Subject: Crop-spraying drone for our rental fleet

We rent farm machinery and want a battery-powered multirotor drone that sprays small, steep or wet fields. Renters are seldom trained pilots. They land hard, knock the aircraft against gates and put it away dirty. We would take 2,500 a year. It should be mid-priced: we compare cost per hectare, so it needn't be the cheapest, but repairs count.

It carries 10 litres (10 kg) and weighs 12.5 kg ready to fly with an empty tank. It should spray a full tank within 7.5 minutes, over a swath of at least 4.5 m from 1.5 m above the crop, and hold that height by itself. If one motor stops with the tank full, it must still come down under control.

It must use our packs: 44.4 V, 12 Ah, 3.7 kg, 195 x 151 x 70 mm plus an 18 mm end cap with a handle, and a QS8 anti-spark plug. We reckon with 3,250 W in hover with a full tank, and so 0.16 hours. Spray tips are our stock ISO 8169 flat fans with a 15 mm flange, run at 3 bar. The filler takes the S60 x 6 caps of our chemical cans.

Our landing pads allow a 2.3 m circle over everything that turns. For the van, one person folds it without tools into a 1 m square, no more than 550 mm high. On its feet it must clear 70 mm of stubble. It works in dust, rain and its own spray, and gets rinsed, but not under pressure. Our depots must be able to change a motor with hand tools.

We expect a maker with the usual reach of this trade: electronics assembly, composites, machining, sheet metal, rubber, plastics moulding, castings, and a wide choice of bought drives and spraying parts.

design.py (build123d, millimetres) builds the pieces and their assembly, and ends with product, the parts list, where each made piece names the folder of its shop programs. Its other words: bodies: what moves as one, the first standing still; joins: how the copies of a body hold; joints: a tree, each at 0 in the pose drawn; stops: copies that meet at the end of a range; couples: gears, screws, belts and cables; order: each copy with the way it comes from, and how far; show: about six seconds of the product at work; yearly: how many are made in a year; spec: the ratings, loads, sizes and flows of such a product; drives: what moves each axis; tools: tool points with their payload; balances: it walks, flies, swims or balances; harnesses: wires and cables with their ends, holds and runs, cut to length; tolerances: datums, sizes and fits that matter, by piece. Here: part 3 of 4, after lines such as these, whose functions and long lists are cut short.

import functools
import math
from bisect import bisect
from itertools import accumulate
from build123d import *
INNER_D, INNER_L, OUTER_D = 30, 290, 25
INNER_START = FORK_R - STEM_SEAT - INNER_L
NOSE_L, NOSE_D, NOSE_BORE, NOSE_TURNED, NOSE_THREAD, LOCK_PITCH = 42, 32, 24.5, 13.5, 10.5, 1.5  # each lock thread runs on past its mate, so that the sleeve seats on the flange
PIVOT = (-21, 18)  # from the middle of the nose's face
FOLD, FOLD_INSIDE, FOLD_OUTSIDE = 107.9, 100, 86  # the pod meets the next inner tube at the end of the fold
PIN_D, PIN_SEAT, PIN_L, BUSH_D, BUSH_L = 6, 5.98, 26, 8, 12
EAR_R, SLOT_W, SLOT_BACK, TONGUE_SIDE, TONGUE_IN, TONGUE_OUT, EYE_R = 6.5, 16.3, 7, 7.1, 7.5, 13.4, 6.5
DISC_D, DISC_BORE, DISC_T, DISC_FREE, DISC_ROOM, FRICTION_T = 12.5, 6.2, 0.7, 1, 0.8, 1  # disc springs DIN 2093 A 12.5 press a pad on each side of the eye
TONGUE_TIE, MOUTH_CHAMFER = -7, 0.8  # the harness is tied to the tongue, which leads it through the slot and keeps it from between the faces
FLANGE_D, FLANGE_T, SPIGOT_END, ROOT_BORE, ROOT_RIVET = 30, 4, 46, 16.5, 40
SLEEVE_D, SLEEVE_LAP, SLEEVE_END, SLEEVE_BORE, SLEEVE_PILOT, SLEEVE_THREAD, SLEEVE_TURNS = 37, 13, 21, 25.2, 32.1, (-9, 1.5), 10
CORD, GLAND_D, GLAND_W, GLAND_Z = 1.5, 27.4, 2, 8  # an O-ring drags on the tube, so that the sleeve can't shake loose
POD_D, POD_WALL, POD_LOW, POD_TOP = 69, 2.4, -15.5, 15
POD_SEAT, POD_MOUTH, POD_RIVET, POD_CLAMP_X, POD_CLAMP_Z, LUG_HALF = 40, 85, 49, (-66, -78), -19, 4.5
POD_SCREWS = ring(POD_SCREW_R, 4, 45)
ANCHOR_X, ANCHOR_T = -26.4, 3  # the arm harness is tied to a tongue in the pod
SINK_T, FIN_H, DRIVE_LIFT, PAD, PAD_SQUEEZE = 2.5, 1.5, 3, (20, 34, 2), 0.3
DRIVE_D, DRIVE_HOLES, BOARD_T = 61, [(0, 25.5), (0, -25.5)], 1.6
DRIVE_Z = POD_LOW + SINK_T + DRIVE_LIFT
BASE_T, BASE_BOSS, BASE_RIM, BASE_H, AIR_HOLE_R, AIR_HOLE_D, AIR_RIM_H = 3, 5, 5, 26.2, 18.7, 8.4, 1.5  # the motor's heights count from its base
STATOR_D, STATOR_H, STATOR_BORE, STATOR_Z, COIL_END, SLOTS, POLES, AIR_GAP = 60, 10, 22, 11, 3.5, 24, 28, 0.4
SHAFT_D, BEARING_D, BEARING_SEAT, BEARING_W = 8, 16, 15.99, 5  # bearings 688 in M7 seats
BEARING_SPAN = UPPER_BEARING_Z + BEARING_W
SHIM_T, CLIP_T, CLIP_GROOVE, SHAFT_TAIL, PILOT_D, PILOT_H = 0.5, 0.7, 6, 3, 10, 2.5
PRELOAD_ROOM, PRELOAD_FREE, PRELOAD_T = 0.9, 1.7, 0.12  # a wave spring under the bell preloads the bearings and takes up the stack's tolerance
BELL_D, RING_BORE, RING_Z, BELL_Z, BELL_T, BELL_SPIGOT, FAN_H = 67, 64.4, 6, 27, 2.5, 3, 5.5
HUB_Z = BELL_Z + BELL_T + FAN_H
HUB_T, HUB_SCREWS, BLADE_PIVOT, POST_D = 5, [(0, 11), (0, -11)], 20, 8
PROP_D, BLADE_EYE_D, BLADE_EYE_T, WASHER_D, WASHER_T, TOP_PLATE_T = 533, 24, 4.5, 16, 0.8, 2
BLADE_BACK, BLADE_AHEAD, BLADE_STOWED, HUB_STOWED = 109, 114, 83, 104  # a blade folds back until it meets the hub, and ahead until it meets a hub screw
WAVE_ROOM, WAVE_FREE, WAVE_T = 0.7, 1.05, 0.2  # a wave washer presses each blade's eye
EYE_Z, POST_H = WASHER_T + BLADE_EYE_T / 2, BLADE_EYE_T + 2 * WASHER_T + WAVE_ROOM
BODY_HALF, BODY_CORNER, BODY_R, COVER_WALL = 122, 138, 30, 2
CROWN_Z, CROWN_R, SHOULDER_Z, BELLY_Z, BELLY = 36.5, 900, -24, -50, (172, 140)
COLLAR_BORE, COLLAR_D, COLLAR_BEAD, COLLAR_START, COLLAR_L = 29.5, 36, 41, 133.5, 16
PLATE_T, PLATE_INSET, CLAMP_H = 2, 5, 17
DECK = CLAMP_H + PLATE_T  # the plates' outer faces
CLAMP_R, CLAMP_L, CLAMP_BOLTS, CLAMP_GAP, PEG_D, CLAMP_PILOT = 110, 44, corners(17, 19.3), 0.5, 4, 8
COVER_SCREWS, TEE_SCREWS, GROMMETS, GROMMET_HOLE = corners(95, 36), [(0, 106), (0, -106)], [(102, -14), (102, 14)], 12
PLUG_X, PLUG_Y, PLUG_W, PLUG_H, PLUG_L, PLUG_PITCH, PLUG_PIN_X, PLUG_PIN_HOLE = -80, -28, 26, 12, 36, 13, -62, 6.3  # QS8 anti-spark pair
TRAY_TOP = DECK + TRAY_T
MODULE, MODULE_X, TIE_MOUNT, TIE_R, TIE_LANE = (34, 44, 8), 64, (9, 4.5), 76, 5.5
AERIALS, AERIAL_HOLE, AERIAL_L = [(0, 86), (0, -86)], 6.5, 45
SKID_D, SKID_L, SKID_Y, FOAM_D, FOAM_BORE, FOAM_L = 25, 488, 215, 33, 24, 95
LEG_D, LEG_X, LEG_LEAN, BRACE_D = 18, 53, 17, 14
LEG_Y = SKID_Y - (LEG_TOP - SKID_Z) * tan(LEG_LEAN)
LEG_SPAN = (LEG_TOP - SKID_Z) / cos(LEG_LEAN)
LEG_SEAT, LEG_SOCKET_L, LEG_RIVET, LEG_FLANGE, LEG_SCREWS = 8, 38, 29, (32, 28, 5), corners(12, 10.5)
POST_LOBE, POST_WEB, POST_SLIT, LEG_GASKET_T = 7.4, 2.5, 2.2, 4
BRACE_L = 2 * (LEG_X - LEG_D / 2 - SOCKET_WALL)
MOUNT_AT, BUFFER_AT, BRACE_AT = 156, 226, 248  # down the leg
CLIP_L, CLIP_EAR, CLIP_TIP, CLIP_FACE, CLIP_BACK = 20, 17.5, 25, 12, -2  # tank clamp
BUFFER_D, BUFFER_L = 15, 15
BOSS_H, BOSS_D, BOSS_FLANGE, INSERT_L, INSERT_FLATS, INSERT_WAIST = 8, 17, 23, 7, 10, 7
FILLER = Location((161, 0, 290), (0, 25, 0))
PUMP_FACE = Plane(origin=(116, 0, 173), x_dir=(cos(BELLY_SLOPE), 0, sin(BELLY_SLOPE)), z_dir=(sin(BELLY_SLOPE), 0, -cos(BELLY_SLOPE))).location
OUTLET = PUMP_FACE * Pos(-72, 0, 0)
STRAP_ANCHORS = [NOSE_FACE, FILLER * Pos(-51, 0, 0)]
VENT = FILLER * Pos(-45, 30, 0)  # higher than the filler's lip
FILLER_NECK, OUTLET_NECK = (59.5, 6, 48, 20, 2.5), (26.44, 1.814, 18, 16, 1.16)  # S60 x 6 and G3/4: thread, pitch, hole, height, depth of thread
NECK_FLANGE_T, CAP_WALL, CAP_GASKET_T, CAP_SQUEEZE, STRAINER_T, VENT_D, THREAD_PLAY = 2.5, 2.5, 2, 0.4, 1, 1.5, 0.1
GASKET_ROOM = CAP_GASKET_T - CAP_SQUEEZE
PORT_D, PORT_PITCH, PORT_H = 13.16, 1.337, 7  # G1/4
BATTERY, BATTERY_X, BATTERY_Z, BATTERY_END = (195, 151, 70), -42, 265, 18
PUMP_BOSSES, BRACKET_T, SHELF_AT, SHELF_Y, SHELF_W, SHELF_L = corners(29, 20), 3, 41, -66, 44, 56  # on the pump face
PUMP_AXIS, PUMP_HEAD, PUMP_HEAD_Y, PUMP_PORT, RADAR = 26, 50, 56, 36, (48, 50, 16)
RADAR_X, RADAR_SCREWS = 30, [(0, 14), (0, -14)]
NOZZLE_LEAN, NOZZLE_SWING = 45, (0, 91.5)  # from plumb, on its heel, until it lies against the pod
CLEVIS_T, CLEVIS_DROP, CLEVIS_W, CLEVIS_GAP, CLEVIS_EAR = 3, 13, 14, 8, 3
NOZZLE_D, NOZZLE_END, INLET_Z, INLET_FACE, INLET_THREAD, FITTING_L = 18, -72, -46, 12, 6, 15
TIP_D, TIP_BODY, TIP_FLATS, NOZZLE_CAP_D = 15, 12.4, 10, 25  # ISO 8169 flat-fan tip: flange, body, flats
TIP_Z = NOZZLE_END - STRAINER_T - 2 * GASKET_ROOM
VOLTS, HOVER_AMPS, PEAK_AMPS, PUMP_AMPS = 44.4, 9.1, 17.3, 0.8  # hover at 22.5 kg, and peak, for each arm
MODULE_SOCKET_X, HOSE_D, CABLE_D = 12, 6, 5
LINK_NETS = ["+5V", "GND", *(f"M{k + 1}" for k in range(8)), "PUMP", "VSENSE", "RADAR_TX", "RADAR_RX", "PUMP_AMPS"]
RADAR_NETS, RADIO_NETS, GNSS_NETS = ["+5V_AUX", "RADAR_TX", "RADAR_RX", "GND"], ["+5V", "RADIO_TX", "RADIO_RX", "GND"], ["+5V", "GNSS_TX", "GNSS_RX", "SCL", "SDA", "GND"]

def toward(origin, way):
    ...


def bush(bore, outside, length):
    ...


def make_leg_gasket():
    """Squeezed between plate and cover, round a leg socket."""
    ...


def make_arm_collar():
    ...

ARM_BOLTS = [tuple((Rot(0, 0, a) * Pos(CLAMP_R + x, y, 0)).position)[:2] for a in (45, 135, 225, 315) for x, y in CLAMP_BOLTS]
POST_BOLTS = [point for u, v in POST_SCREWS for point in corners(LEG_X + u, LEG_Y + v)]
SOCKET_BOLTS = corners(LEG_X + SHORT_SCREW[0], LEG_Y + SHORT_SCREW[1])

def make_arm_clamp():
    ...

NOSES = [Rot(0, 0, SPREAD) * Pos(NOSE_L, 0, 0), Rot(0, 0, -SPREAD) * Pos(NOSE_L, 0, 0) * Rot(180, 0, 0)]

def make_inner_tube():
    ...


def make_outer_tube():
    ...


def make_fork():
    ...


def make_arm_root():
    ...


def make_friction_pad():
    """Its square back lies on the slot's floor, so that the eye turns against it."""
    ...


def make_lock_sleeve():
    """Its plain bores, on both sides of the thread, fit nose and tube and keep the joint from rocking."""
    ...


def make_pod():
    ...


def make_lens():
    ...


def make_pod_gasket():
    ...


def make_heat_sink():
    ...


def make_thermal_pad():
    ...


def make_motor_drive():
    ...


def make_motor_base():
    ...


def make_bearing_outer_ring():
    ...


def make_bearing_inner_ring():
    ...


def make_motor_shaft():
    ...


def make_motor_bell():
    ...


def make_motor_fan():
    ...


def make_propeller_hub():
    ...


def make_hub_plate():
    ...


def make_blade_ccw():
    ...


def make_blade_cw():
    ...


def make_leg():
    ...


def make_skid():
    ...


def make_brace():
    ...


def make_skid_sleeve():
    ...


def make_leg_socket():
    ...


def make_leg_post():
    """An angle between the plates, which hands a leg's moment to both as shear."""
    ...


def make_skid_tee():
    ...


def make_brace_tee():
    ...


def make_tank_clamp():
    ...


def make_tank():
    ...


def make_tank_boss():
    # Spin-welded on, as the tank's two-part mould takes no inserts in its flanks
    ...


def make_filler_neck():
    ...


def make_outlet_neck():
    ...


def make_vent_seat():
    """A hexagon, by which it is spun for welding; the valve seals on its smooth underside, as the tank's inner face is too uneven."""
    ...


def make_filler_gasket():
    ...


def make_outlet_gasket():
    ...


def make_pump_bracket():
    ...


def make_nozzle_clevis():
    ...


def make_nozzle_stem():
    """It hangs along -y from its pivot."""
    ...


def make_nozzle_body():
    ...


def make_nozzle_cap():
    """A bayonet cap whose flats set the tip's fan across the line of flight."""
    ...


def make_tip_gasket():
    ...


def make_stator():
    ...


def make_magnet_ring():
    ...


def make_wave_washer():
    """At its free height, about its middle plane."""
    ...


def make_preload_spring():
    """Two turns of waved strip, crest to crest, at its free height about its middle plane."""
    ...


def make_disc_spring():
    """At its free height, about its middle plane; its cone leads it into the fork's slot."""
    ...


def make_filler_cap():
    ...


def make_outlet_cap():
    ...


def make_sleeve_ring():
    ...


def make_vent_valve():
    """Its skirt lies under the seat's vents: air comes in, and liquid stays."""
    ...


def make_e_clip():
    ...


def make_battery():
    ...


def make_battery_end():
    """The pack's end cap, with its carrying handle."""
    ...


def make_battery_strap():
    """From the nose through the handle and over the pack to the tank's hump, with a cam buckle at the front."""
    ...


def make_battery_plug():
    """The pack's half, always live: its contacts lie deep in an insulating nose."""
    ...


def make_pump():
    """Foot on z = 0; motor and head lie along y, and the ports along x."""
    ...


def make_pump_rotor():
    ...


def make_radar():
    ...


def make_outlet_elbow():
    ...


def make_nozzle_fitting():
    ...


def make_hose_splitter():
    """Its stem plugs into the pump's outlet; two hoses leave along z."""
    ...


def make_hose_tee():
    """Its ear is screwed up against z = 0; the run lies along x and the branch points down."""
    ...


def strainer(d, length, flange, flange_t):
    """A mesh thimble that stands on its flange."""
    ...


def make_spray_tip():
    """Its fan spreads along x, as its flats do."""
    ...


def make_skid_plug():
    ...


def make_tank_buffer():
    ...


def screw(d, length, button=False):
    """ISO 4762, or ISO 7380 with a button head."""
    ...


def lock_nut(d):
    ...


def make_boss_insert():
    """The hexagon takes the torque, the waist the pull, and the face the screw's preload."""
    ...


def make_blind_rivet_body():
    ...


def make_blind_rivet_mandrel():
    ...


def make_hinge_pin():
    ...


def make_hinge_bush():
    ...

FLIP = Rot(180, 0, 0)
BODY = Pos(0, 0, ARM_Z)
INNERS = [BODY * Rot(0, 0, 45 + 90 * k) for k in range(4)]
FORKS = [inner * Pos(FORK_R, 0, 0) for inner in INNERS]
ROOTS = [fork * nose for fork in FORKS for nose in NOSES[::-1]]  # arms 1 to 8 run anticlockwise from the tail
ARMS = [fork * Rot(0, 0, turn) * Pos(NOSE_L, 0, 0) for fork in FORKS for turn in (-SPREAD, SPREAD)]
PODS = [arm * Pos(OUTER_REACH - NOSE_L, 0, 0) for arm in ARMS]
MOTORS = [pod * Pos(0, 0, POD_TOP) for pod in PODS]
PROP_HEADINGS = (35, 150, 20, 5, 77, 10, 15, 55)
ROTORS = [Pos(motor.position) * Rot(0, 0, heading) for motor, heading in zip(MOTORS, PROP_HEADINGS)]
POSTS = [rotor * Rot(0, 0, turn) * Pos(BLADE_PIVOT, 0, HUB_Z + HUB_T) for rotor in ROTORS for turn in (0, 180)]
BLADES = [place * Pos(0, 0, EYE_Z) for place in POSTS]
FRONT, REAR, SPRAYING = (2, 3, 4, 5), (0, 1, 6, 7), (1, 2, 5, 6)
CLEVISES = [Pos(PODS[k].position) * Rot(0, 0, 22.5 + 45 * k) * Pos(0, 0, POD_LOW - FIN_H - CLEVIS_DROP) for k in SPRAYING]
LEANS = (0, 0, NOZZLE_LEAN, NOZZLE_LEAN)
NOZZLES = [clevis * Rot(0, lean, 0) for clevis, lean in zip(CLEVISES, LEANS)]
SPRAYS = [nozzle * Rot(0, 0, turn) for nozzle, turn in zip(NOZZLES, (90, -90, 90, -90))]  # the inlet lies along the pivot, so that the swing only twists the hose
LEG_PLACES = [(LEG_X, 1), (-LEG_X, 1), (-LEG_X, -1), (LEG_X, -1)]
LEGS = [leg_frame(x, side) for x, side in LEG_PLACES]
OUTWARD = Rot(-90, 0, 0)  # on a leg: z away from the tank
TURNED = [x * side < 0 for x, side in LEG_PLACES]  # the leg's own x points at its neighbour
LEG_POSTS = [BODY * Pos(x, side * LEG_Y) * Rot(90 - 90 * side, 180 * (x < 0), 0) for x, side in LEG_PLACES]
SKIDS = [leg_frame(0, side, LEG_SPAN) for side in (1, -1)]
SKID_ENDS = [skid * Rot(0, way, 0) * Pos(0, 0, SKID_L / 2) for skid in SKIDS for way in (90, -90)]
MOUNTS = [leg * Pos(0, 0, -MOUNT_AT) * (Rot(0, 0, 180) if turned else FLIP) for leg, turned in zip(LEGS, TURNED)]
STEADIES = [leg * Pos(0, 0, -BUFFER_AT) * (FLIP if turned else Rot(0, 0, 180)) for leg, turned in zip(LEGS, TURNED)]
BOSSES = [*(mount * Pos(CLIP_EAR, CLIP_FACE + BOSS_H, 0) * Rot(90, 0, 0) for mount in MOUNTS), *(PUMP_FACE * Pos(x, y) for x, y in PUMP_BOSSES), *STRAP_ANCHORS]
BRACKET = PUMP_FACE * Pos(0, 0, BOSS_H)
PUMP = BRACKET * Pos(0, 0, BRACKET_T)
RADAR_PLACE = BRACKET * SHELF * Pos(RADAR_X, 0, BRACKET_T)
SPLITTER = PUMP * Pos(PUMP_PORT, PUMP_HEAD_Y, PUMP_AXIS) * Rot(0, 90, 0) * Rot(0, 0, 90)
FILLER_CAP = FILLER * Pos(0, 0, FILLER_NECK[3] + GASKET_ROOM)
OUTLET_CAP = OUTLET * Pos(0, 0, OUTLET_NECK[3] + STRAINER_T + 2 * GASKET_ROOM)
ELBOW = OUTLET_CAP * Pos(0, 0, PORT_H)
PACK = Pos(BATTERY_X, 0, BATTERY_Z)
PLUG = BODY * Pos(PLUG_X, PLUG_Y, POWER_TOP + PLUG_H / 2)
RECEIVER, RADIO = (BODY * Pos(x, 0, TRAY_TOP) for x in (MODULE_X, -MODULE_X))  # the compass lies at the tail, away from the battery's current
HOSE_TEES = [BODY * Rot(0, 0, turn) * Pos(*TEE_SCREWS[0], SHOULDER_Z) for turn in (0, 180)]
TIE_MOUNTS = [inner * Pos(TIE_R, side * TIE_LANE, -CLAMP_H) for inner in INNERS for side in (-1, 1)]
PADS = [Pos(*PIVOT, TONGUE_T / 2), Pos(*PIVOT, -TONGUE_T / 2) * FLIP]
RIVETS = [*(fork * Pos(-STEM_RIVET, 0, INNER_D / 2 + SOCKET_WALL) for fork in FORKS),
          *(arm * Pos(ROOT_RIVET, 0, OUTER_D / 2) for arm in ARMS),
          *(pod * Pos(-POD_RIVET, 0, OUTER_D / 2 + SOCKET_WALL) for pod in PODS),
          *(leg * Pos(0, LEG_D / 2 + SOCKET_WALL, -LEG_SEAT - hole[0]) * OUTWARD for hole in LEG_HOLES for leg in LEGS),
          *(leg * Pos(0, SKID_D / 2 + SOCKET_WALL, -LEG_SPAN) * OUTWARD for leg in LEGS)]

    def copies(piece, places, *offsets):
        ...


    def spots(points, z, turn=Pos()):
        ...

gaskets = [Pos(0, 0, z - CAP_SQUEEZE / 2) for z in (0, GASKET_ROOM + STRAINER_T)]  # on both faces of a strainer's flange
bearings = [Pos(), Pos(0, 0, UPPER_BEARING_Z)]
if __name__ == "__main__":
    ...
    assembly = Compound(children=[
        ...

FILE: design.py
        *copies(make_arm_clamp(), INNERS, Pos(CLAMP_R, 0, 0), Pos(CLAMP_R, 0, 0) * FLIP),  # Arm clamp
        *copies(screw(3, 40), [BODY], *spots(ARM_BOLTS, DECK)),  # Frame screw, thread lock
        *copies(make_inner_tube(), INNERS, Pos(INNER_START, 0, 0)),  # Inner tube
        *copies(make_arm_collar(), INNERS, Pos(COLLAR_START, 0, 0) * Rot(0, 90, 0)),  # Arm collar
        *copies(make_fork(), FORKS),  # Fork
        *copies(make_arm_root(), ROOTS),  # Arm root
        *copies(make_hinge_bush(), ROOTS, Pos(*PIVOT, -BUSH_L / 2)),  # Hinge bush
        *copies(make_friction_pad(), ROOTS, *PADS),  # Friction pad
        *copies(make_disc_spring(), ROOTS, *[pad * Pos(0, 0, FRICTION_T + DISC_ROOM / 2) for pad in PADS]),  # Disc spring
        *copies(make_hinge_pin(), ROOTS, Pos(*PIVOT, -PIN_L / 2)),  # Hinge pin
        *copies(make_lock_sleeve(), ARMS, Rot(0, 90, 0)),  # Lock sleeve
        *copies(make_sleeve_ring(), ARMS, Rot(0, 90, 0) * Pos(0, 0, GLAND_Z)),  # Sleeve O-ring
        *copies(make_outer_tube(), ARMS, Pos(FLANGE_T, 0, 0)),  # Outer tube
        *copies(make_blind_rivet_body(), RIVETS),  # Rivet
        *copies(make_blind_rivet_mandrel(), RIVETS),  # Rivet mandrel

        *copies(make_pod(), PODS),  # Pod
        *copies(screw(3, 14), PODS, *[Pos(x, -LUG_HALF, POD_CLAMP_Z) * Rot(90, 0, 0) for x in POD_CLAMP_X]),  # Pod clamp screw
        *copies(lock_nut(3), PODS, *[Pos(x, LUG_HALF, POD_CLAMP_Z) * Rot(-90, 0, 0) for x in POD_CLAMP_X]),  # Pod clamp nut
        *copies(make_lens(), [PODS[k] for k in FRONT]),  # Front lens
        *copies(make_lens(), [PODS[k] for k in REAR]),  # Rear lens
        *copies(make_heat_sink(), PODS, Pos(0, 0, POD_LOW)),  # Heat sink
        *copies(make_pod_gasket(), PODS, Pos(0, 0, POD_LOW + SINK_T)),  # Pod gasket
        *copies(make_thermal_pad(), PODS, Pos(0, 0, DRIVE_Z + PAD_SQUEEZE - PAD[2])),  # Thermal pad
        *copies(make_motor_drive(), PODS, Pos(0, 0, DRIVE_Z)),  # Motor drive
        *copies(screw(3, 6, True), PODS, *spots(DRIVE_HOLES, DRIVE_Z + BOARD_T)),  # Board screw, thread lock
        *copies(screw(3, 35, True), PODS, *spots(POD_SCREWS, POD_LOW, FLIP)),  # Pod screw, thread lock
        *copies(make_motor_base(), MOTORS),  # Motor base
        *copies(make_stator(), MOTORS, Pos(0, 0, STATOR_Z)),  # Motor stator
        *copies(make_bearing_outer_ring(), MOTORS, *bearings),  # Bearing outer ring
        *copies(make_bearing_inner_ring(), MOTORS, *bearings),  # Bearing inner ring
        *copies(make_motor_shaft(), ROTORS),  # Motor shaft
        *copies(bush(SHAFT_D, 10.5, SHIM_T), MOTORS, Pos(0, 0, -SHIM_T)),  # Shaft shim
        *copies(make_preload_spring(), MOTORS, Pos(0, 0, BEARING_SPAN + PRELOAD_ROOM / 2)),  # Preload spring
        *copies(make_e_clip(), MOTORS, Pos(0, 0, -SHIM_T - CLIP_T)),  # Shaft clip
        *copies(make_magnet_ring(), ROTORS, Pos(0, 0, RING_Z)),  # Motor rotor
        *copies(make_motor_bell(), ROTORS, Pos(0, 0, BELL_Z)),  # Motor bell
        *copies(make_motor_fan(), ROTORS, Pos(0, 0, BELL_Z + BELL_T)),  # Motor fan
        *copies(make_propeller_hub(), ROTORS, Pos(0, 0, HUB_Z)),  # Propeller hub
        *copies(screw(3, 10), ROTORS, *spots(HUB_SCREWS, HUB_Z + HUB_T)),  # Hub screw, thread lock
        *copies(make_blade_ccw(), [place for k, place in enumerate(BLADES) if k % 4 < 2]),  # Blade CCW
        *copies(make_blade_cw(), [place for k, place in enumerate(BLADES) if k % 4 >= 2]),  # Blade CW
        *copies(bush(POST_D + 0.2, WASHER_D, WASHER_T), POSTS, Pos(), Pos(0, 0, WASHER_T + BLADE_EYE_T)),  # Blade washer
        *copies(make_wave_washer(), POSTS, Pos(0, 0, POST_H - WAVE_ROOM / 2)),  # Wave washer
        *copies(make_hub_plate(), ROTORS, Pos(0, 0, HUB_Z + HUB_T + POST_H)),  # Hub plate
        *copies(screw(4, 10, True), POSTS, Pos(0, 0, POST_H + TOP_PLATE_T)),  # Pivot screw, thread lock

        *copies(make_leg_socket(), LEGS),  # Leg socket
        *copies(screw(3, 6, True), [BODY], *spots(SOCKET_BOLTS, -CLAMP_H)),  # Leg screw, thread lock
        *copies(make_leg_post(), LEG_POSTS),  # Leg post
        *copies(screw(3, 45), [BODY], *spots(POST_BOLTS, DECK)),  # Post screw, thread lock
        *copies(make_leg_gasket(), [BODY], *[Pos(x, side * (LEG_Y + 0.6), 0.5 - DECK - LEG_GASKET_T) * Rot(0, 0, 90 - 90 * side) for x, side in LEG_PLACES]),  # Leg gasket
        *copies(make_leg(), LEGS, Pos(0, 0, -LEG_SEAT) * OUTWARD * Rot(0, 0, 90)),  # Leg
        *copies(make_tank_clamp(), MOUNTS + STEADIES),  # Tank clamp
        *copies(screw(4, 20), MOUNTS + STEADIES, Pos(CLIP_EAR, CLIP_BACK, 0) * Rot(90, 0, 0)),  # Tank screw, thread lock
        *copies(make_tank_buffer(), STEADIES, Pos(CLIP_EAR, CLIP_FACE, 0) * Rot(-90, 0, 0)),  # Tank buffer
        *copies(make_brace_tee(), [leg * Pos(0, 0, -BRACE_AT) * OUTWARD * Rot(0, 0, -90 if turned else 90) for leg, turned in zip(LEGS, TURNED)]),  # Brace tee
        *copies(make_brace(), SKIDS, Pos(-BRACE_L / 2, 0, LEG_SPAN - BRACE_AT)),  # Brace
        *copies(make_skid_tee(), LEGS, Pos(0, 0, -LEG_SPAN) * OUTWARD * Rot(0, 0, 180)),  # Skid tee
        *copies(make_skid(), SKIDS, OUTWARD * Pos(-SKID_L / 2, 0, 0)),  # Skid
        *copies(make_skid_sleeve(), SKID_ENDS, FLIP),  # Skid sleeve
        *copies(make_skid_plug(), SKID_ENDS),  # Skid plug

        Pos() * make_tank(),  # Tank-1
        *copies(make_tank_boss(), BOSSES),  # Tank boss
        *copies(make_boss_insert(), BOSSES, Pos(0, 0, BOSS_H)),  # Boss insert
        FILLER * make_filler_neck(),  # Filler neck-1
        FILLER_CAP * make_filler_cap(),  # Filler cap-1
        FILLER_CAP * FLIP * make_filler_gasket(),  # Filler gasket-1
        VENT * make_vent_seat(),  # Vent seat-1
        VENT * make_vent_valve(),  # Vent valve-1
        OUTLET * make_outlet_neck(),  # Outlet neck-1
        OUTLET * Pos(0, 0, OUTLET_NECK[3] + GASKET_ROOM + STRAINER_T) * FLIP * strainer(16, 28, 23.5, STRAINER_T),  # Tank strainer-1
        OUTLET_CAP * make_outlet_cap(),  # Outlet cap-1
        *copies(make_outlet_gasket(), [OUTLET_CAP * FLIP], *gaskets),  # Outlet gasket
        ELBOW * make_outlet_elbow(),  # Outlet elbow-1
        BRACKET * make_pump_bracket(),  # Pump bracket-1
        PUMP * make_pump(),  # Pump-1
        PUMP * Pos(0, 0, PUMP_AXIS) * Rot(-90, 0, 0) * make_pump_rotor(),  # Pump armature-1
        *copies(screw(4, 12), [PUMP], *spots(PUMP_BOSSES, 3)),  # Pump screw, thread lock
        *copies(screw(4, 10), STRAP_ANCHORS, Pos(0, 0, BOSS_H + 3)),  # Strap screw, thread lock
        SPLITTER * make_hose_splitter(),  # Hose splitter-1
        *copies(make_hose_tee(), HOSE_TEES),  # Hose tee
        *copies(screw(3, 12, True), HOSE_TEES, Pos(0, 0, -3) * FLIP),  # Belly screw, nylon patch
        RADAR_PLACE * make_radar(),  # Radar-1
        *copies(screw(3, 8, True), [RADAR_PLACE], *spots(RADAR_SCREWS, -BRACKET_T, FLIP)),  # Radar screw, thread lock
        PACK * make_battery(),  # Battery-1
        PACK * make_battery_end(),  # Battery end-1
        PLUG * make_battery_plug(),  # Battery plug-1
        Pos() * make_battery_strap(),  # Battery strap-1

        *copies(make_nozzle_clevis(), CLEVISES),  # Nozzle clevis
        *copies(screw(4, 8, True), CLEVISES, Pos(0, 0, CLEVIS_DROP - CLEVIS_T) * FLIP),  # Clevis screw, thread lock
        *copies(screw(4, 20), CLEVISES, Pos(0, -CLEVIS_GAP / 2 - CLEVIS_EAR, 0) * Rot(90, 0, 0)),  # Nozzle bolt
        *copies(lock_nut(4), CLEVISES, Pos(0, CLEVIS_GAP / 2 + CLEVIS_EAR, 0) * Rot(-90, 0, 0)),  # Nozzle nut
        *copies(make_nozzle_stem(), NOZZLES, Rot(90, 0, 0)),  # Nozzle stem
        *copies(make_nozzle_body(), SPRAYS, Rot(90, 0, 0)),  # Nozzle body
        *copies(make_nozzle_fitting(), SPRAYS, toward((-INLET_FACE, 0, INLET_Z), (-1, 0, 0))),  # Nozzle fitting
        *copies(strainer(9.5, 22, TIP_D, STRAINER_T), NOZZLES, Pos(0, 0, TIP_Z + GASKET_ROOM)),  # Check strainer
        *copies(make_tip_gasket(), [nozzle * Pos(0, 0, TIP_Z) for nozzle in NOZZLES], *gaskets),  # Tip gasket
        *copies(make_spray_tip(), NOZZLES, Pos(0, 0, TIP_Z)),  # Spray tip
        *copies(make_nozzle_cap(), NOZZLES),  # Nozzle cap
    ])

POD_SCREW, HUB_SCREW, PIVOT_SCREW, LEG_SCREW, POST_SCREW, CLEVIS_SCREW, BOARD_SCREW, FRAME_SCREW, TRAY_SCREW, TANK_SCREW, PUMP_SCREW, STRAP_SCREW, RADAR_SCREW = (
    f"{name} screw, thread lock" for name in ("Pod", "Hub", "Pivot", "Leg", "Post", "Clevis", "Board", "Frame", "Tray", "Tank", "Pump", "Strap", "Radar"))
COVER_SCREW, BELLY_SCREW = "Cover screw, nylon patch", "Belly screw, nylon patch"  # thread lock would crack the covers

# ---------------------------------------------------------------- wiring

ABOVE, BELOW = [0, 0, 1], [0, 0, -1]
BUNDLE_R, POD_PLUGS = 3.3, {"XT30": (-3, 0, 6), "PicoBlade 2": (-4, -8, 0), "MR30": (7, -13, 7)}
ARM_WIRES = [("VBAT", "supply.2", "AWG16 red silicone", HOVER_AMPS), ("RETURN", "supply.1", "AWG16 black silicone", HOVER_AMPS),
             ("PWM", "command.1", "AWG26 white silicone", 0.01), ("SGND", "command.2", "AWG26 brown silicone", 0.01)]


def at(place, x=0, y=0, z=0):
    return [round(v, 4) for v in (place * Pos(x, y, z)).position]


def way(place, x=0, y=0, z=0):
    return [round(v, 6) for v in (place * Pos(x, y, z)).position - place.position]


def one(name, k=0):
    return f"{name}-{k + 1}"


def board_end(copy, ref, **more):
    return {"board": copy, "ref": ref, **more}


def unit_end(copy, by, place, point, out, **more):
    return {"on": copy, "by": by, "at": at(place, *point), "out": way(place, *out), **more}


def hold(place, point, along=(1, 0, 0), **how):
    return {**how, "at": at(place, *point), "along": way(place, *along)}


def signal_wires(nets, first, second):
    colours = {"+5V": "red", "GND": "black"}
    return [[net, f"{first}.{pin}", f"{second}.{pin}", f"AWG28 {colours.get(net, 'white')} silicone", 0.45 if net in colours else 0.01] for pin, net in enumerate(nets, 1)]


def pod_plug(k, kind, side, **more):
    """One half of a pair of plugs that lies along x in a pod: side 1 is the drive's, and -1 its partner."""
    return {"by": kind, "body": f"arm {k + 1}", "at": at(PODS[k], *POD_PLUGS[kind]), "out": way(PODS[k], side), "row": way(PODS[k], y=1), **more}


def drive_tails(k):
    """They are soldered to the bare board, which is then varnished with its joints; in the pod they are only plugged."""
    board, fitted = one("Motor drive", k), f"@drive {k + 1}"
    return [{"name": f"Supply tail {k + 1}", "after": board,
             "ends": {"drive": board_end(board, "J1", out=ABOVE), "supply": pod_plug(k, "XT30", 1, mates=f"Arm {k + 1}.supply", after=fitted),
                      "command": pod_plug(k, "PicoBlade 2", 1, mates=f"Arm {k + 1}.command", after=fitted)},
             "runs": [["drive", 66, at(PODS[k], -10, 6, 3), at(PODS[k], 4, 15, 7), at(PODS[k], 15, 8, 7), "supply"], ["drive", 40, at(PODS[k], -8, -3, -3), at(PODS[k], 5, -4, -3), "command"]],
             "wires": [[net, f"drive.{pin}", plug, size, amps] for pin, (net, plug, size, amps) in enumerate(ARM_WIRES, 1)]},
            {"name": f"Phase tail {k + 1}", "after": board,
             "ends": {"drive": board_end(board, "J2", out=ABOVE), "plug": pod_plug(k, "MR30", 1, mates=f"Motor {k + 1}.plug", after=f"@motor {k + 1}")},
             "runs": [["drive", 40, at(PODS[k], 20, -4, 4), "plug"]], "wires": phase_wires("drive", "plug")}]


def arm_harness(k):
    """Power and command for one motor drive, in a braid inside both tubes; the slack for folding lies in waves along the inner one."""
    side, marked = (-1, 1)[k % 2], "arm number on plug and board"
    sources = [(f"ARM{k + 1}", "power.2"), ("GND", "power.1"), (f"M{k + 1}", "signal.1"), ("GND", "signal.2")]
    return {"name": f"Arm {k + 1}", "after": f"@drive {k + 1}",
            "ends": {"power": board_end("Power board-1", f"J{11 + k}", keyed=marked), "signal": board_end("Power board-1", f"J{21 + k}", keyed=marked),
                     "supply": pod_plug(k, "XT30", -1, mates=f"Supply tail {k + 1}.supply"), "command": pod_plug(k, "PicoBlade 2", -1, mates=f"Supply tail {k + 1}.command")},
            "holds": {"mouth": hold(TIE_MOUNTS[k], (0, 0, TIE_MOUNT[1] + BUNDLE_R), tie=one("Tie mount", k)),
                      "tongue": hold(ROOTS[k], (TONGUE_TIE, TONGUE_IN - BUNDLE_R, 0), tie=one("Arm root", k)),
                      "pod": hold(PODS[k], (ANCHOR_X, 0, ANCHOR_T / 2 + BUNDLE_R), tie=one("Pod", k))},
            "runs": [["power", 70, "mouth"], ["signal", 50, "mouth"], {"via": ["mouth", 385, at(FORKS[k // 2], -10, 6 * side), "tongue", 366, "pod"], "cover": "braid"},
                     ["pod", 12, "supply"], ["pod", 22, "command"]],
            "wires": [[f"{source}>{net}", pin, plug, size, amps] for (source, pin), (net, plug, size, amps) in zip(sources, ARM_WIRES)]}


def phase_wires(first, second):
    return [[f"PHASE_{phase}", f"{first}.{pin}", f"{second}.{pin}", f"AWG18 {colour} silicone", HOVER_AMPS] for pin, (phase, colour) in enumerate(zip("ABC", ("yellow", "blue", "black")), 1)]


def motor_leads(k):
    """They pass an air hole of the motor's base in a sleeve, and get their plug on the bench."""
    hole = MOTORS[k] * Rot(0, 0, -135) * Pos(AIR_HOLE_R, 0, 0)
    return {"name": f"Motor {k + 1}", "after": one("Motor stator", k),
            "ends": {"motor": unit_end(one("Motor stator", k), "lead", hole, (0, 0, STATOR_Z - COIL_END), (0, 0, -1)),
                     "plug": pod_plug(k, "MR30", -1, mates=f"Phase tail {k + 1}.plug", fitted_in_place=True, after=f"@motor {k + 1}")},
            "runs": [{"via": ["motor", 24, "plug"], "cover": "braid"}], "wires": phase_wires("motor", "plug")}


def aerial_lead(k):
    side = (1, -1)[k]
    return {"name": f"Aerial lead {k + 1}", "after": "Radio-1",
            "ends": {"aerial": unit_end(one("Aerial", k), "lead", BODY, (*AERIALS[k], SHOULDER_Z + COVER_WALL + 3), (0, 0, 1)),
                     "radio": unit_end("Radio-1", "U.FL", RADIO, (8, 17 * side, MODULE[2]), (0, 0, 1), exit=[0, side, 0], keyed="either aerial fits either socket")},
            "runs": [["aerial", 118, at(BODY, -30, 55 * side, 10), "radio"]], "cables": [{"kind": "coax", "d": 1.13, "from": "aerial", "to": "radio"}]}

def module_lead(name, ref, side, nets):
    module = BODY * Pos(side * MODULE_X, 0, TRAY_TOP)
    return {"name": f"{name} lead", "after": one(name),
            "ends": {"board": board_end("Flight controller-1", ref), "module": unit_end(one(name), "lead", module, (-side * 10, -MODULE[1] / 2, 5), (0, -1, 0))},
            "runs": [["board", 65, "module"]], "wires": signal_wires(nets, "board", "module")}


def belly_cable(name, ref, k, kind, far_end, inside, outside, cores):
    """From the power board over the lower plate, out through two grommets to a tie on a rear leg, and down the tank's flank."""
    # fitted_in_place: the plug passes the bare holes, and the slit grommets then close round the cable
    grommet, leg, side = BODY * Pos(*GROMMETS[k], SHOULDER_Z), (3, 0)[k], (-1, 1)[k]
    return {"name": f"{name} cable", "after": one(TANK_SCREW, 7), "ends": {"board": board_end("Power board-1", ref, fitted_in_place=True), "unit": far_end},
            "holds": {"grommet": hold(grommet, (0, 0, COVER_WALL / 2), (0, 0, -1), by=one("Grommet", k)), "leg": hold(LEGS[leg], (side * (LEG_D + CABLE_D) / 2, 0, -80), (0, 0, 1), tie=one("Leg", leg))},
            "runs": [["board", inside, at(grommet, -25, 0, 32), "grommet", 150, "leg", *outside, "unit"]], "cables": [{"kind": kind, "d": CABLE_D, "from": "board", "to": "unit", "cores": cores}]}


def hose(name, after, d, first, second, run, holds=()):
    return {"name": name, "after": after, "ends": {"in": first, "out": second}, "holds": dict(holds), "runs": [["in", *run, "out"]],
            "cables": [{"kind": f"white PU hose {d}x{d - 2}", "d": d, "from": "in", "to": "out"}]}


def riser(k, port, run):
    """From the splitter up to a tee, tied to the rear leg."""
    leg = (0, 3)[k]
    return hose(f"Pressure hose {k + 1}", one(TANK_SCREW, 7), HOSE_D, unit_end("Hose splitter-1", "fitting", SPLITTER, (port, 0, 20), (0, 0, 1)),
                unit_end(one("Hose tee", k), "fitting", HOSE_TEES[k], (0, 13, -25.5), (0, 0, -1)), [*run, "leg", 92],
                {"leg": hold(LEGS[leg], (0, (LEG_D + HOSE_D) / 2, -100), (0, 0, 1), tie=one("Leg", leg))})


def nozzle_hose(n):
    """From a tee under both tubes, with a bow at the hinge and another that lets the nozzle swing."""
    k, side = SPRAYING[n], (1, -1)[n % 2]
    ties = {**{name: hold(INNERS[k // 2], (x, 0, -(INNER_D + HOSE_D) / 2), tie=one("Inner tube", k // 2)) for name, x in (("body", 205), ("fork", 300))},
            **{name: hold(ARMS[k], (x, 0, -(OUTER_D + HOSE_D) / 2), tie=one("Outer tube", k)) for name, x in (("root", 90), ("pod", 160))}}
    return hose(f"Nozzle hose {n + 1}", one("Nozzle nut", n), HOSE_D, unit_end(one("Hose tee", n // 2), "fitting", HOSE_TEES[n // 2], (19 * side, 13, -6.5), (side, 0, 0)),
                unit_end(one("Nozzle fitting", n), "fitting", SPRAYS[n], (-INLET_FACE - FITTING_L, 0, INLET_Z), (-1, 0, 0)),
                [135, "body", 95, "fork", 225, at(FORKS[k // 2], 10, 20 * side, -40), "root", 70, "pod", 250, at(PODS[k], -80, -55 * side, -60)], ties)  # the last bow stands out sideways, so as not to kink


# 44.4 V, 80 A in hover at 23.8 kg (73 A at 22.5 kg) and 144 A peak, from the battery: battery lead, power board, a 20 A fuse and a harness for each arm, a drive that limits its current in each pod, motor leads.
# 44.4 V, 2 A peak, behind a fuse of its own: a transistor with a shunt switches the pump over the pump cable; the controller reads a blocked tip or an empty tank from its current.
# 5 V, 1 A, from a fuse and converter of its own, and never outside the body: flight controller (controller link), satellite receiver and radio (their leads).
# 5 V, 1 A, from a second fuse and converter: radar (radar cable), the pump's gate driver and current amplifier.
# There are no brakes or encoders, and no stop button on the aircraft: each drive stops when its command ends, two keys on the remote control end all eight, and the battery plug is the isolator.
HARNESSES = [
    *(arm_harness(k) for k in range(8)),
    *(tail for k in range(8) for tail in drive_tails(k)),
    *(motor_leads(k) for k in range(8)),
    {"name": "Battery lead", "after": "Battery plug-1",
     "ends": {"pack": unit_end("Battery end-1", "lead", PACK, (-(BATTERY[0] + BATTERY_END) / 2, PLUG_Y, BATTERY[2] - 6), (0, 0, 1), row=[0, -1, 0], pitch=PLUG_PITCH),
              "plug": unit_end("Battery socket-1", "solder", PLUG, (-PLUG_L, 0, 0), (-1, 0, 0), drawn="Battery plug-1", row=[0, -1, 0], pitch=PLUG_PITCH, amps=110, mm2=16)},
     "runs": [["pack", 76, "plug"]],
     "wires": [["VBAT", "pack.1", "plug.1", "AWG6 red silicone", 8 * HOVER_AMPS], ["GND", "pack.2", "plug.2", "AWG6 black silicone", 8 * HOVER_AMPS]]},
    {"name": "Controller link", "after": one(POD_SCREW, 31),
     "ends": {"power": board_end("Power board-1", "J2"), "controller": board_end("Flight controller-1", "J1", after="Radio-1")},
     "runs": [["power", 115, at(BODY, 0, 20, 2), at(BODY, 0, 48, 15), "controller"]], "wires": signal_wires(LINK_NETS, "power", "controller")},
    module_lead("Satellite receiver", "J2", 1, GNSS_NETS),
    module_lead("Radio", "J3", -1, RADIO_NETS),
    *(aerial_lead(k) for k in range(2)),
    belly_cable("Pump", "J3", 0, "2x0.5 black cable", unit_end("Pump-1", "lead", PUMP, (22, -20, PUMP_AXIS), (1, 0, 0)),
                95, [325, [95, -134, 292], [130, -126, 262], [150, -116, 215], [183, -88, 182], [195, -45, 180]], [["PUMP_LOW", "1", "1", "black", PUMP_AMPS], ["PUMP_HIGH", "2", "2", "red", PUMP_AMPS]]),
    belly_cable("Radar", "J4", 1, "4x0.14 black cable", unit_end("Radar-1", "lead", RADAR_PLACE, (0, -RADAR[1] / 2, RADAR[2] / 2), (0, -1, 0)),
                105, [215, [95, 134, 292], [130, 130, 262], [165, 124, 210]],
                [[net, str(pin), str(pin), colour, amps] for pin, (net, colour, amps) in enumerate(zip(RADAR_NETS, ("red", "white", "green", "black"), (0.3, 0.01, 0.01, 0.3)), 1)]),
    hose("Suction hose", "Hose splitter-1", 8, unit_end("Outlet elbow-1", "fitting", ELBOW, (0, 23.5, 15), (0, 1, 0)), unit_end("Pump-1", "fitting", PUMP, (-PUMP_PORT, PUMP_HEAD_Y, PUMP_AXIS), (-1, 0, 0)), [56]),
    riser(0, -6, [370, [208, -35, 222], [214, 10, 230], [198, 70, 238], [150, 122, 245], [85, 142, 260]]),
    riser(1, 6, [250, [193, -85, 228], [150, -124, 245], [85, -142, 260]]),
    *(nozzle_hose(n) for n in range(4)),
]

# ---------------------------------------------------------------- the product

EIGHT, FOUR = range(8), range(4)


def some(name, count, first=0):
    return [one(name, first + k) for k in range(count)]


def blade(n):
    return one("Blade CW" if n % 4 >= 2 else "Blade CCW", n // 4 * 2 + n % 2)


def lens(k):
    return one("Front lens", FRONT.index(k)) if k in FRONT else one("Rear lens", REAR.index(k))


def rivet_parts(n):
    return [one("Rivet", n), one("Rivet mandrel", n)]


def made(material, finish, *names, **more):
    return {name: {"folder": name.lower().replace(" ", "_"), "material": material, "finish": finish, **more} for name in names}


def unit(name, material, finish, grams, **more):
    return {"bought": name, "material": material, "finish": finish, "grams": grams, **more}


def stainless(name):
    return {"bought": name, "material": "stainless steel A2", "finish": "stainless steel"}


def thread(male, d, pitch, start, end):
    return {"male": male, "d": d, "pitch": pitch, "from": start, "to": end}


MOTOR_KIT, PUMP_UNIT = "frameless brushless outrunner motor 6010, 130 KV, 24N28P, 770 W", "diaphragm pump with motor, 44 V 35 W, 1.7 l/min at 3 bar, bypass valve at 3.5 bar"
PACK_UNIT = "lithium polymer battery 12S 44.4 V 12 Ah with protection board and thermistor"
BLIND_RIVET = "blind rivet 3.2 x 8, dome, aluminium, grip 3.5 to 5"
PIECES = {
    **made("aluminium 6061-T6", "black anodised", "Lower plate", "Upper plate", "Avionics tray"),
    **made("aluminium 7075-T6", "black anodised", "Inner tube", "Outer tube", "Leg", "Skid", "Brace"),
    **made("ASA", "white plastic", "Upper cover", "Lower cover", "Belly cover"),
    **made("TPU", "dark grey rubber", "Intake grille"),
    **made("foam", "dark grey foam", "Air filter"),
    **made("foam", "black foam", "Skid sleeve", "Pod gasket"),
    **made("rubber EPDM", "black rubber", "Arm collar"),
    **made("foam", "light grey foam", "Cover gasket", "Belly gasket", "Leg gasket"),  # closed-cell
    **made("silicone", "light grey rubber", "Thermal pad"),
    **made("rubber FKM", "black rubber", "Filler gasket", "Outlet gasket", "Tip gasket"),
    **made("aluminium A380", "aluminium", "Arm clamp"),
    **made("aluminium A380", "black paint", "Arm root", "Heat sink", "Motor base", "Motor bell", "Propeller hub", "Leg socket"),
    **made("aluminium A356", "black paint", "Fork", threads=[thread(True, NOSE_D, LOCK_PITCH, at(nose), at(nose, -NOSE_THREAD)) for nose in NOSES]),
    **made("aluminium A380", "black paint", "Lock sleeve", threads=[thread(False, NOSE_D, LOCK_PITCH, *([0, 0, z] for z in SLEEVE_THREAD))]),
    **made("PA6-GF30", "black plastic", "Pod", "Motor fan", "Blade CCW", "Blade CW", "Skid tee", "Brace tee", "Nozzle clevis", "Nozzle stem", "Nozzle body"),
    **made("acetal (POM)", "#e07a3c plastic", "Nozzle cap"),
    **made("PC", "#ff4a5a plastic", "Front lens", folder="lens"),
    **made("PC", "#7dffc0 plastic", "Rear lens", folder="lens"),
    **made("stainless steel 303", "stainless steel", "Motor shaft"),
    **made("aluminium 5052-H32", "black anodised", "Hub plate", "Pump bracket"),
    **made("aluminium 6063-T6", "black anodised", "Tank clamp", "Leg post"),
    **made("phosphor bronze", "bronze", "Friction pad"),
    **made("HDPE", "#e8eae2 plastic", "Tank", "Tank boss", "Filler neck", "Outlet neck", "Vent seat"),
    **made("FR4", "green plastic", "Power board", "Flight controller", "Motor drive"),
    "Motor stator": unit(MOTOR_KIT, "copper on silicon steel", "copper", 140),
    "Motor rotor": unit(MOTOR_KIT, "steel and NdFeB", "dark grey paint", 62),
    "Bearing outer ring": {"bought": "BEARING 688"},
    "Bearing inner ring": {"bought": "BEARING 688"},
    "Shaft shim": unit("shim ring 8 x 10.5 x 0.5", "stainless steel", "stainless steel", 0.14),
    "Shaft clip": stainless("DIN6799 6"),
    "Blade washer": unit("ptfe washer 8.2 x 16 x 0.8", "PTFE", "white plastic", 0.26),
    "Hinge bush": unit("plain bush 6 x 8 x 12, plastic", "filled pa6 with solid lubricant", "dark grey plastic", 0.37),
    "Disc spring": unit("disc spring DIN 2093 A 12.5, 12.5 x 6.2 x 0.7, 1 free, 550 N at 0.8", "stainless spring steel 301", "stainless steel", 0.51, flexible=True),
    "Preload spring": unit("wave spring 8.2 x 10.6 x 0.12, two turns, 1.7 free, 10 N at 0.9", "stainless spring steel 301", "stainless steel", 0.07, flexible=True),
    "Hinge pin": stainless("ISO2338 6x26"),
    "Sleeve O-ring": {"bought": "ORING 25x1.5", "material": "rubber EPDM"},
    "Wave washer": unit("wave spring washer 8.3 x 15 x 0.2, three waves, 1.05 free, 55 N at 0.7", "stainless spring steel 301", "stainless steel", 0.19, flexible=True),
    "Vent valve": unit("umbrella valve 11 mm, 2.5 mm stem, opens at 5 mbar", "rubber FKM", "black rubber", 0.2, flexible=True),
    "Rivet": unit(BLIND_RIVET, "aluminium AlMg3.5", "black anodised", 0.19, set=True),
    "Rivet mandrel": unit(BLIND_RIVET, "mild steel", "zinc steel", 0.22),
    "Clinch nut": {"bought": "CLINCH M3"},
    "Standoff": {"bought": "STANDOFF M3x25"},
    "Boss insert": unit("moulded-in hexagon insert M4, 10 across flats x 7", "brass", "brass", 3.2, threads=[thread(False, 4, 0.7, [0, 0, 0], [0, 0, -INSERT_L])]),
    COVER_SCREW: stainless("ISO7380 M3x6"),
    BELLY_SCREW: stainless("ISO7380 M3x12"),
    TRAY_SCREW: stainless("ISO7380 M3x6"),
    BOARD_SCREW: stainless("ISO7380 M3x6"),
    RADAR_SCREW: stainless("ISO7380 M3x8"),
    FRAME_SCREW: stainless("ISO4762 M3x40"),
    "Pod clamp screw": stainless("ISO4762 M3x14"),
    "Pod clamp nut": stainless("ISO10511 M3"),
    TANK_SCREW: stainless("ISO4762 M4x20"),
    PUMP_SCREW: stainless("ISO4762 M4x12"),
    STRAP_SCREW: stainless("ISO4762 M4x10"),
    "Nozzle bolt": stainless("ISO4762 M4x20"),
    "Nozzle nut": stainless("ISO10511 M4"),
    POD_SCREW: stainless("ISO7380 M3x35"),
    HUB_SCREW: stainless("ISO4762 M3x10"),
    PIVOT_SCREW: stainless("ISO7380 M4x10"),
    LEG_SCREW: stainless("ISO7380 M3x6"),
    POST_SCREW: stainless("ISO4762 M3x45"),
    CLEVIS_SCREW: stainless("ISO7380 M4x8"),
    "Grommet": unit("slit rubber grommet for a 12 mm hole, 12 x 5, 2 mm panel", "rubber EPDM", "black rubber", 0.7, flexible=True),
    "Controller damper": unit("hollow damping ball 8 x 6 for 3.2 mm holes, 30 Shore A, 0.2 N/mm", "silicone", "black rubber", 0.2, flexible=True),
    "Tank buffer": unit(f"rubber buffer {BUFFER_D} x {BUFFER_L} M4, tapped hole", "rubber EPDM", "black rubber", 6, threads=[thread(False, 4, 0.7, [0, 0, 0], [0, 0, 7])]),
    "Tie mount": unit("self-adhesive cable tie mount 9 x 9", "PA66", "black plastic", 0.3),
    "Skid plug": unit("rubber end plug for round tube 25 x 1", "rubber EPDM", "black rubber", 3.5),
    "Satellite receiver": unit("GNSS receiver with patch antenna and compass, 5 V 0.3 W", "plastic", "light grey plastic", 22),
    "Radio": unit("radio module 2.4 GHz 100 mW with two aerial sockets, 5 V 1 W", "plastic", "black plastic", 18),
    "Aerial": unit("snap-in rubber whip aerial 2.4 GHz with coax lead", "TPU", "black rubber", 4, flexible=True),
    "Radar": unit("sealed 24 GHz height radar, 5 V 1.5 W", "plastic", "black plastic", 60, threads=[thread(False, 3, 0.5, [x, y, 0], [x, y, 6]) for x, y in RADAR_SCREWS]),
    "Battery": unit(PACK_UNIT, "lithium polymer", "#239a68 plastic", 3600),
    "Battery end": unit(PACK_UNIT, "PC", "black plastic", 100),
    "Battery plug": unit("QS8-S anti-spark plug, female, 110 A, 180 A peak", "PA6 and brass", "#d9a520 plastic", 22),
    "Battery socket": unit("QS8-S board socket, shrouded male, 110 A, 180 A peak", "PA6 and brass", "#d9a520 plastic", 18),
    "Battery strap": unit("webbing strap 25 mm with cam buckle and anchor plate", "polyester webbing", "black fabric", 25, flexible=True),
    "Pump": unit(PUMP_UNIT, "PP and steel", "black plastic", 230),
    "Pump armature": unit(PUMP_UNIT, "copper on silicon steel", "copper", 90),
    "Filler cap": unit("canister cap DIN 61 (S60 x 6)", "PP", "black plastic", 19),
    "Outlet cap": unit("reducing cap G3/4 x G1/4", "PP", "black plastic", 6, threads=[thread(False, PORT_D, PORT_PITCH, [0, 0, PORT_H], [0, 0, 0])]),
    "Nozzle fitting": unit("push-in fitting M6 with face seal, 6 mm tube, 10 bar", "PBT and stainless steel", "black plastic", 6, threads=[thread(True, INLET_THREAD, 1, [0, 0, 0], [0, 0, -5])]),
    "Outlet elbow": unit("push-in elbow G1/4, 8 mm tube, 10 bar", "PBT", "black plastic", 14, threads=[thread(True, PORT_D, PORT_PITCH, [0, 0, 0], [0, 0, -6])]),
    "Hose splitter": unit("push-in Y splitter, 8 mm stem, two 6 mm tubes, 10 bar", "PBT", "black plastic", 8),
    "Hose tee": unit("push-in tee with mounting ear, 6 mm tube, 10 bar", "PBT", "grey plastic", 8),
    "Tank strainer": unit("suction strainer, 50 mesh", "PP and stainless mesh", "light grey plastic", 2),
    "Check strainer": unit("nozzle strainer with anti-drip check valve, 0.35 bar", "PP and stainless mesh", "blue plastic", 2),
    "Spray tip": unit("flat fan spray tip 110-01, 0.39 l/min at 3 bar", "PP and stainless steel", "#e07a3c plastic", 2),
}

BODIES = {
    "frame": ["Lower plate-1"],
    **{f"arm {k + 1}": [*(one(name, k) for name in ("Arm root", "Hinge bush", "Outer tube", "Pod", "Heat sink", "Pod gasket", "Thermal pad", "Motor drive", "Motor base", "Motor stator")),
                        *(copy for name in ("Pod clamp screw", "Pod clamp nut", "Bearing outer ring") for copy in some(name, 2, 2 * k)),
                        lens(k), *rivet_parts(4 + k), *rivet_parts(12 + k), *some(BOARD_SCREW, 2, 6 + 2 * k), *some(POD_SCREW, 4, 4 * k),
                        *(one(name, SPRAYING.index(k)) for name in ("Nozzle clevis", CLEVIS_SCREW, "Nozzle bolt", "Nozzle nut") if k in SPRAYING)] for k in EIGHT},
    **{f"sleeve {k + 1}": [one("Lock sleeve", k), one("Sleeve O-ring", k)] for k in EIGHT},
    **{f"rotor {k + 1}": [*(one(name, k) for name in ("Motor shaft", "Shaft shim", "Shaft clip", "Preload spring", "Motor rotor", "Motor bell", "Motor fan", "Propeller hub", "Hub plate")),
                          *(copy for name in ("Bearing inner ring", "Wave washer", HUB_SCREW, PIVOT_SCREW) for copy in some(name, 2, 2 * k)), *some("Blade washer", 4, 4 * k)] for k in EIGHT},
    **{f"blade {n + 1}": [blade(n)] for n in range(16)},
    **{f"nozzle {k + 1}": [*(one(name, k) for name in ("Nozzle stem", "Nozzle body", "Nozzle fitting", "Check strainer", "Spray tip", "Nozzle cap")), *some("Tip gasket", 2, 2 * k)] for k in FOUR},
    "pump shaft": ["Pump armature-1"],
    "filler cap": ["Filler cap-1", "Filler gasket-1"],
}

RIVETED = [*((one("Fork", k), one("Inner tube", k)) for k in FOUR), *((one("Outer tube", k), one("Arm root", k)) for k in EIGHT), *((one("Pod", k), one("Outer tube", k)) for k in EIGHT),
           *((one(name, k), one("Leg", k)) for name in ("Leg socket", "Brace tee", "Skid tee") for k in FOUR), *((one("Tank clamp", n), one("Leg", n % 4)) for n in EIGHT),
           *((one("Skid tee", k), one("Skid", k // 2)) for k in FOUR)]
JOINS = [
    *([copy, "Lower plate-1", "press"] for copy in some("Clinch nut", 22) + some("Standoff", 6)),
    *([copy, "Upper plate-1", "press"] for copy in some("Clinch nut", 8, 22)),
    *([copy, other, "snap"] for copy in some("Controller damper", 4) for other in ("Avionics tray-1", "Flight controller-1")),
    *([copy, "Lower cover-1", "snap"] for copy in some("Aerial", 2)),
    ["Belly gasket-1", "Belly cover-1", "glue"],
    *([copy, "Lower plate-1", "glue"] for copy in some("Tie mount", 8)),
    *([copy, "Lower cover-1", "glue"] for copy in some("Cover gasket", 4) + some("Leg gasket", 4)),
    ["Intake grille-1", "Lower cover-1", "snap"], ["Air filter-1", "Intake grille-1", "glue"], ["Battery socket-1", "Power board-1", "solder"],
    ["Battery plug-1", "Battery socket-1", "press"],  # plugged in by hand and held by its sprung contacts
    ["Satellite receiver-1", "Avionics tray-1", "glue"], ["Radio-1", "Avionics tray-1", "glue"],  # double-sided foam tape
    *([outer, inner, "clamp" if outer.startswith(("Pod", "Tank clamp")) else "glue"] for outer, inner in RIVETED),
    *([*rivet_parts(n), "crimp"] for n in range(len(RIVETS))),  # setting closes the body round its broken stem
    *([one("Hinge pin", k), one("Fork", k // 2), "press"] for k in EIGHT),
    *([one("Hinge bush", k), one("Arm root", k), "press"] for k in EIGHT),
    *([lens(k), one("Pod", k), "glue"] for k in EIGHT),
    *([one(a, k), one(b, k), how] for k in EIGHT for a, b, how in (("Motor stator", "Motor base", "glue"), ("Motor rotor", "Motor bell", "glue"), ("Motor shaft", "Motor bell", "press"))),
    *([one("Bearing outer ring", n), one("Motor base", n // 2), "press"] for n in range(16)),
    *([one(a, k), one(b, k // 2), how] for k in FOUR for a, b, how in (("Brace tee", "Brace", "glue"), ("Skid sleeve", "Skid", "press"), ("Skid plug", "Skid", "press"))),
    *([copy, "Tank-1", "weld"] for copy in [*some("Tank boss", 10), "Filler neck-1", "Outlet neck-1", "Vent seat-1"]),  # spin-welded
    *([one("Tank boss", n), one("Boss insert", n), "overmould"] for n in range(10)),
    *([one("Arm collar", k), one("Inner tube", k), "press"] for k in FOUR),
    ["Filler gasket-1", "Filler cap-1", "press"],
    ["Hose splitter-1", "Pump-1", "press"],  # the port's push-in collet grips its stem
    ["Battery end-1", "Battery-1", "glue"],  # both are one bought pack
    *([one("Nozzle stem", k), one("Nozzle body", k), "glue"] for k in FOUR),
    *([one("Nozzle cap", k), one("Nozzle body", k), "snap"] for k in FOUR),  # the lugs ride over the bayonet's crests
]


def stowed(k):
    """Hub across its arm, and both blades folded back along the tube."""
    heading = math.degrees(math.atan2(*way(ARMS[k], 1)[1::-1]))
    return {f"rotor {k + 1}": round(heading + HUB_STOWED - PROP_HEADINGS[k]) % 360, f"blade {2 * k + 1}": BLADE_STOWED, f"blade {2 * k + 2}": -BLADE_STOWED}


def hinge(name, on, moves, place, axis, **more):
    return {"name": name, "type": "hinge", "on": on, "moves": moves, "at": place, "axis": axis, **more}


UNLOCKED = 360 * SLEEVE_TURNS
ALL_STOWED = {joint: angle for k in EIGHT for joint, angle in stowed(k).items()}
JOINTS = [
    *(hinge(f"fold {k + 1}", "frame", f"arm {k + 1}", at(ROOTS[k], *PIVOT), way(ROOTS[k], z=1), range=[0, FOLD], after={f"lock {k + 1}.turn": UNLOCKED, **ALL_STOWED},
            holds_by=[one("Friction pad", 2 * k), one("Arm root", k)]) for k in EIGHT),
    *({"name": f"lock {k + 1}", "type": "turn-slide", "on": f"arm {k + 1}", "moves": f"sleeve {k + 1}", "at": at(ARMS[k], SLEEVE_END / 2), "axis": way(ARMS[k], 1),
       "range": {"turn": [0, UNLOCKED], "slide": [0, SLEEVE_TURNS * LOCK_PITCH]}, "holds_by": [one("Sleeve O-ring", k), one("Outer tube", k)]} for k in EIGHT),
    *(hinge(f"rotor {k + 1}", f"arm {k + 1}", f"rotor {k + 1}", at(MOTORS[k], z=BEARING_SPAN / 2), ABOVE) for k in EIGHT),
    *(hinge(f"blade {n + 1}", f"rotor {n // 2 + 1}", f"blade {n + 1}", at(BLADES[n]), ABOVE, range=[-BLADE_BACK, BLADE_AHEAD] if n % 4 < 2 else [-BLADE_AHEAD, BLADE_BACK],
            holds_by=[one("Blade washer", 2 * n + 1), blade(n)]) for n in range(16)),
    *(hinge(f"nozzle {n + 1}", f"arm {k + 1}", f"nozzle {n + 1}", at(CLEVISES[n]), way(CLEVISES[n], y=1), range=[limit - LEANS[n] for limit in NOZZLE_SWING],
            holds_by=[one("Nozzle clevis", n), one("Nozzle stem", n)]) for n, k in enumerate(SPRAYING)),
    hinge("pump", "frame", "pump shaft", at(PUMP, z=PUMP_AXIS), way(PUMP, y=1)),
    {"name": "filler cap", "type": "screw", "on": "frame", "moves": "filler cap", "at": at(FILLER), "axis": way(FILLER, z=1), "pitch": FILLER_NECK[1], "range": [0, 900], "comes_out": True},
]


def put(copies, source=None, travel=40):
    step = {"put": [copies] if isinstance(copies, str) else copies}
    return {**step, "from": source, "travel": travel} if source else step


def screwed(copy, neck_place, neck_sizes):
    return {**put(copy, way(neck_place, z=1), neck_sizes[3] + 5), "lead": neck_sizes[1], "at": at(neck_place)}


def group(name, first, *steps):
    return {"group": name, "steps": [put(first), *steps]}


def rivet(n):
    return put(rivet_parts(n), way(RIVETS[n], z=1), 15)


def frame_steps():
    return [put("Lower plate-1"), put(some("Clinch nut", 16), BELOW), put(some("Clinch nut", 6, 16) + some("Standoff", 6), ABOVE), put(some("Tie mount", 8) + some("Grommet", 2, 2), ABOVE),
            group("floor", "Lower cover-1", put(some("Grommet", 2) + some("Aerial", 2), BELOW), put(some("Leg gasket", 4), ABOVE)), put("@floor", BELOW, 70), put(some("Hose tee", 2), BELOW), put(some(BELLY_SCREW, 2, 4), BELOW),
            group("power", "Power board-1", put("Battery socket-1", ABOVE)), put("@power", BELOW), put(some(BOARD_SCREW, 6), BELOW),
            group("belly", "Belly cover-1", put("Belly gasket-1", ABOVE)), put("@belly", BELOW), put(some(BELLY_SCREW, 4), BELOW),
            *(put(one("Leg socket", k), way(LEGS[k], z=-1)) for k in FOUR), put(some(LEG_SCREW, 4), ABOVE)]


def gear_steps(side):
    pair, down, along = (2 * side, 2 * side + 1), way(SKIDS[side], z=-1), way(SKIDS[side], 1)
    ends = list(zip(pair, (along, [-v for v in along])))
    return [put(some("Leg", 2, pair[0]), down), *(rivet(20 + k) for k in pair),
            put(some("Tank clamp", 2, pair[0]), down, 260), put(some("Tank clamp", 2, 4 + pair[0]), down, 200), *(rivet(first + k) for first in (32, 36) for k in pair),
            group(f"brace {side + 1}", one("Brace", side), *(put(one("Brace tee", k), source) for k, source in ends)), put(f"@brace {side + 1}", down, 170), *(rivet(24 + k) for k in pair),
            group(f"skid {side + 1}", one("Skid", side), *(put(one(name, k), source, 230) for name in ("Skid tee", "Skid sleeve", "Skid plug") for k, source in ends), *(rivet(40 + k) for k in pair)),
            put(f"@skid {side + 1}", down), *(rivet(28 + k) for k in pair)]


def tank_steps():
    belly, filler, shelf = way(PUMP_FACE, z=1), way(FILLER, z=1), way(RADAR_PLACE, z=1)
    return [group("radar", "Pump bracket-1", put("Radar-1", shelf), put(some(RADAR_SCREW, 2), ABOVE, 15)),
            group("outlet", "Outlet cap-1", put("Outlet gasket-1", way(PUMP_FACE, z=-1))),
            group("vent", "Vent seat-1", put("Vent valve-1", way(VENT, z=-1))),
            *(group(f"boss {n + 1}", one("Boss insert", n), put(one("Tank boss", n), way(place, z=-1))) for n, place in enumerate(BOSSES)),
            group("tank", "Tank-1", *(put(f"@boss {n + 1}", way(place, z=1)) for n, place in enumerate(BOSSES)),
                  put("@vent", filler), put("Filler neck-1", filler), put("Outlet neck-1", belly), put("Outlet gasket-2", belly), put("Tank strainer-1", belly), screwed("@outlet", OUTLET, OUTLET_NECK), put("Outlet elbow-1", belly),
                  put("@radar", belly), put(["Pump-1", "Pump armature-1"], belly, 80), put(some(PUMP_SCREW, 4), belly, 60),
                  {"put": ["Hose splitter-1"], "path": [way(SPLITTER, z=15), way(PUMP_FACE, z=60)]}),
            put("@tank", [1, 0, 0], 340),
            *(put(one(TANK_SCREW, k), way(MOUNTS[k], y=-1)) for k in FOUR),
            *(step for k in FOUR for step in (put(one("Tank buffer", k), way(LEGS[k], z=-1), 60), put(one(TANK_SCREW, 4 + k), way(STEADIES[k], y=-1))))]


def arm_steps(k):
    out = way(ARMS[k], 1)
    stack = [put(one(name, 2 * k + n), way(ROOTS[k], z=side)) for n, side in enumerate((1, -1)) for name in ("Friction pad", "Disc spring")]  # on a short slave pin, which the hinge pin drives out
    return [group(f"root {k + 1}", one("Arm root", k), put(one("Hinge bush", k), ABOVE), *stack),
            group(f"sleeve {k + 1}", one("Lock sleeve", k), put(one("Sleeve O-ring", k), way(ARMS[k], -1))),
            put(f"@root {k + 1}", out), put(one("Hinge pin", k), ABOVE), put(f"@sleeve {k + 1}", out, 70), put(one("Outer tube", k), out, 60), rivet(4 + k),
            put(one("Pod", k), out, 60), rivet(12 + k), put(some("Pod clamp screw", 2, 2 * k), way(ARMS[k], y=-1)), put(some("Pod clamp nut", 2, 2 * k), way(ARMS[k], y=1)),
            group(f"sink {k + 1}", one("Heat sink", k), put([one("Thermal pad", k), one("Pod gasket", k)], ABOVE)),
            group(f"drive {k + 1}", one("Motor drive", k), put(f"@sink {k + 1}", BELOW), put(some(BOARD_SCREW, 2, 6 + 2 * k), ABOVE)),
            put(f"@drive {k + 1}", BELOW), put(lens(k), ABOVE)]


def motor_steps(k):
    """The bell, with its shaft and ring, is balanced to G6.3 with putty in its rim before it goes in."""
    def bearing(n, source):
        return put([one("Bearing outer ring", n), one("Bearing inner ring", n)], source)
    return [group(f"bell {k + 1}", one("Motor bell", k), put(one("Motor shaft", k), ABOVE, 50), put(one("Motor rotor", k), BELOW)),
            group(f"motor {k + 1}", one("Motor base", k), bearing(2 * k + 1, ABOVE), bearing(2 * k, BELOW), put(one("Motor stator", k), ABOVE),
                  put(one("Preload spring", k), ABOVE), put(f"@bell {k + 1}", ABOVE), put(one("Shaft shim", k), BELOW), {"put": [one("Shaft clip", k)], "path": [way(PODS[k], -12), [0, 0, -15]]}),
            put(f"@motor {k + 1}", ABOVE), put(some(POD_SCREW, 4, 4 * k), BELOW, 45)]
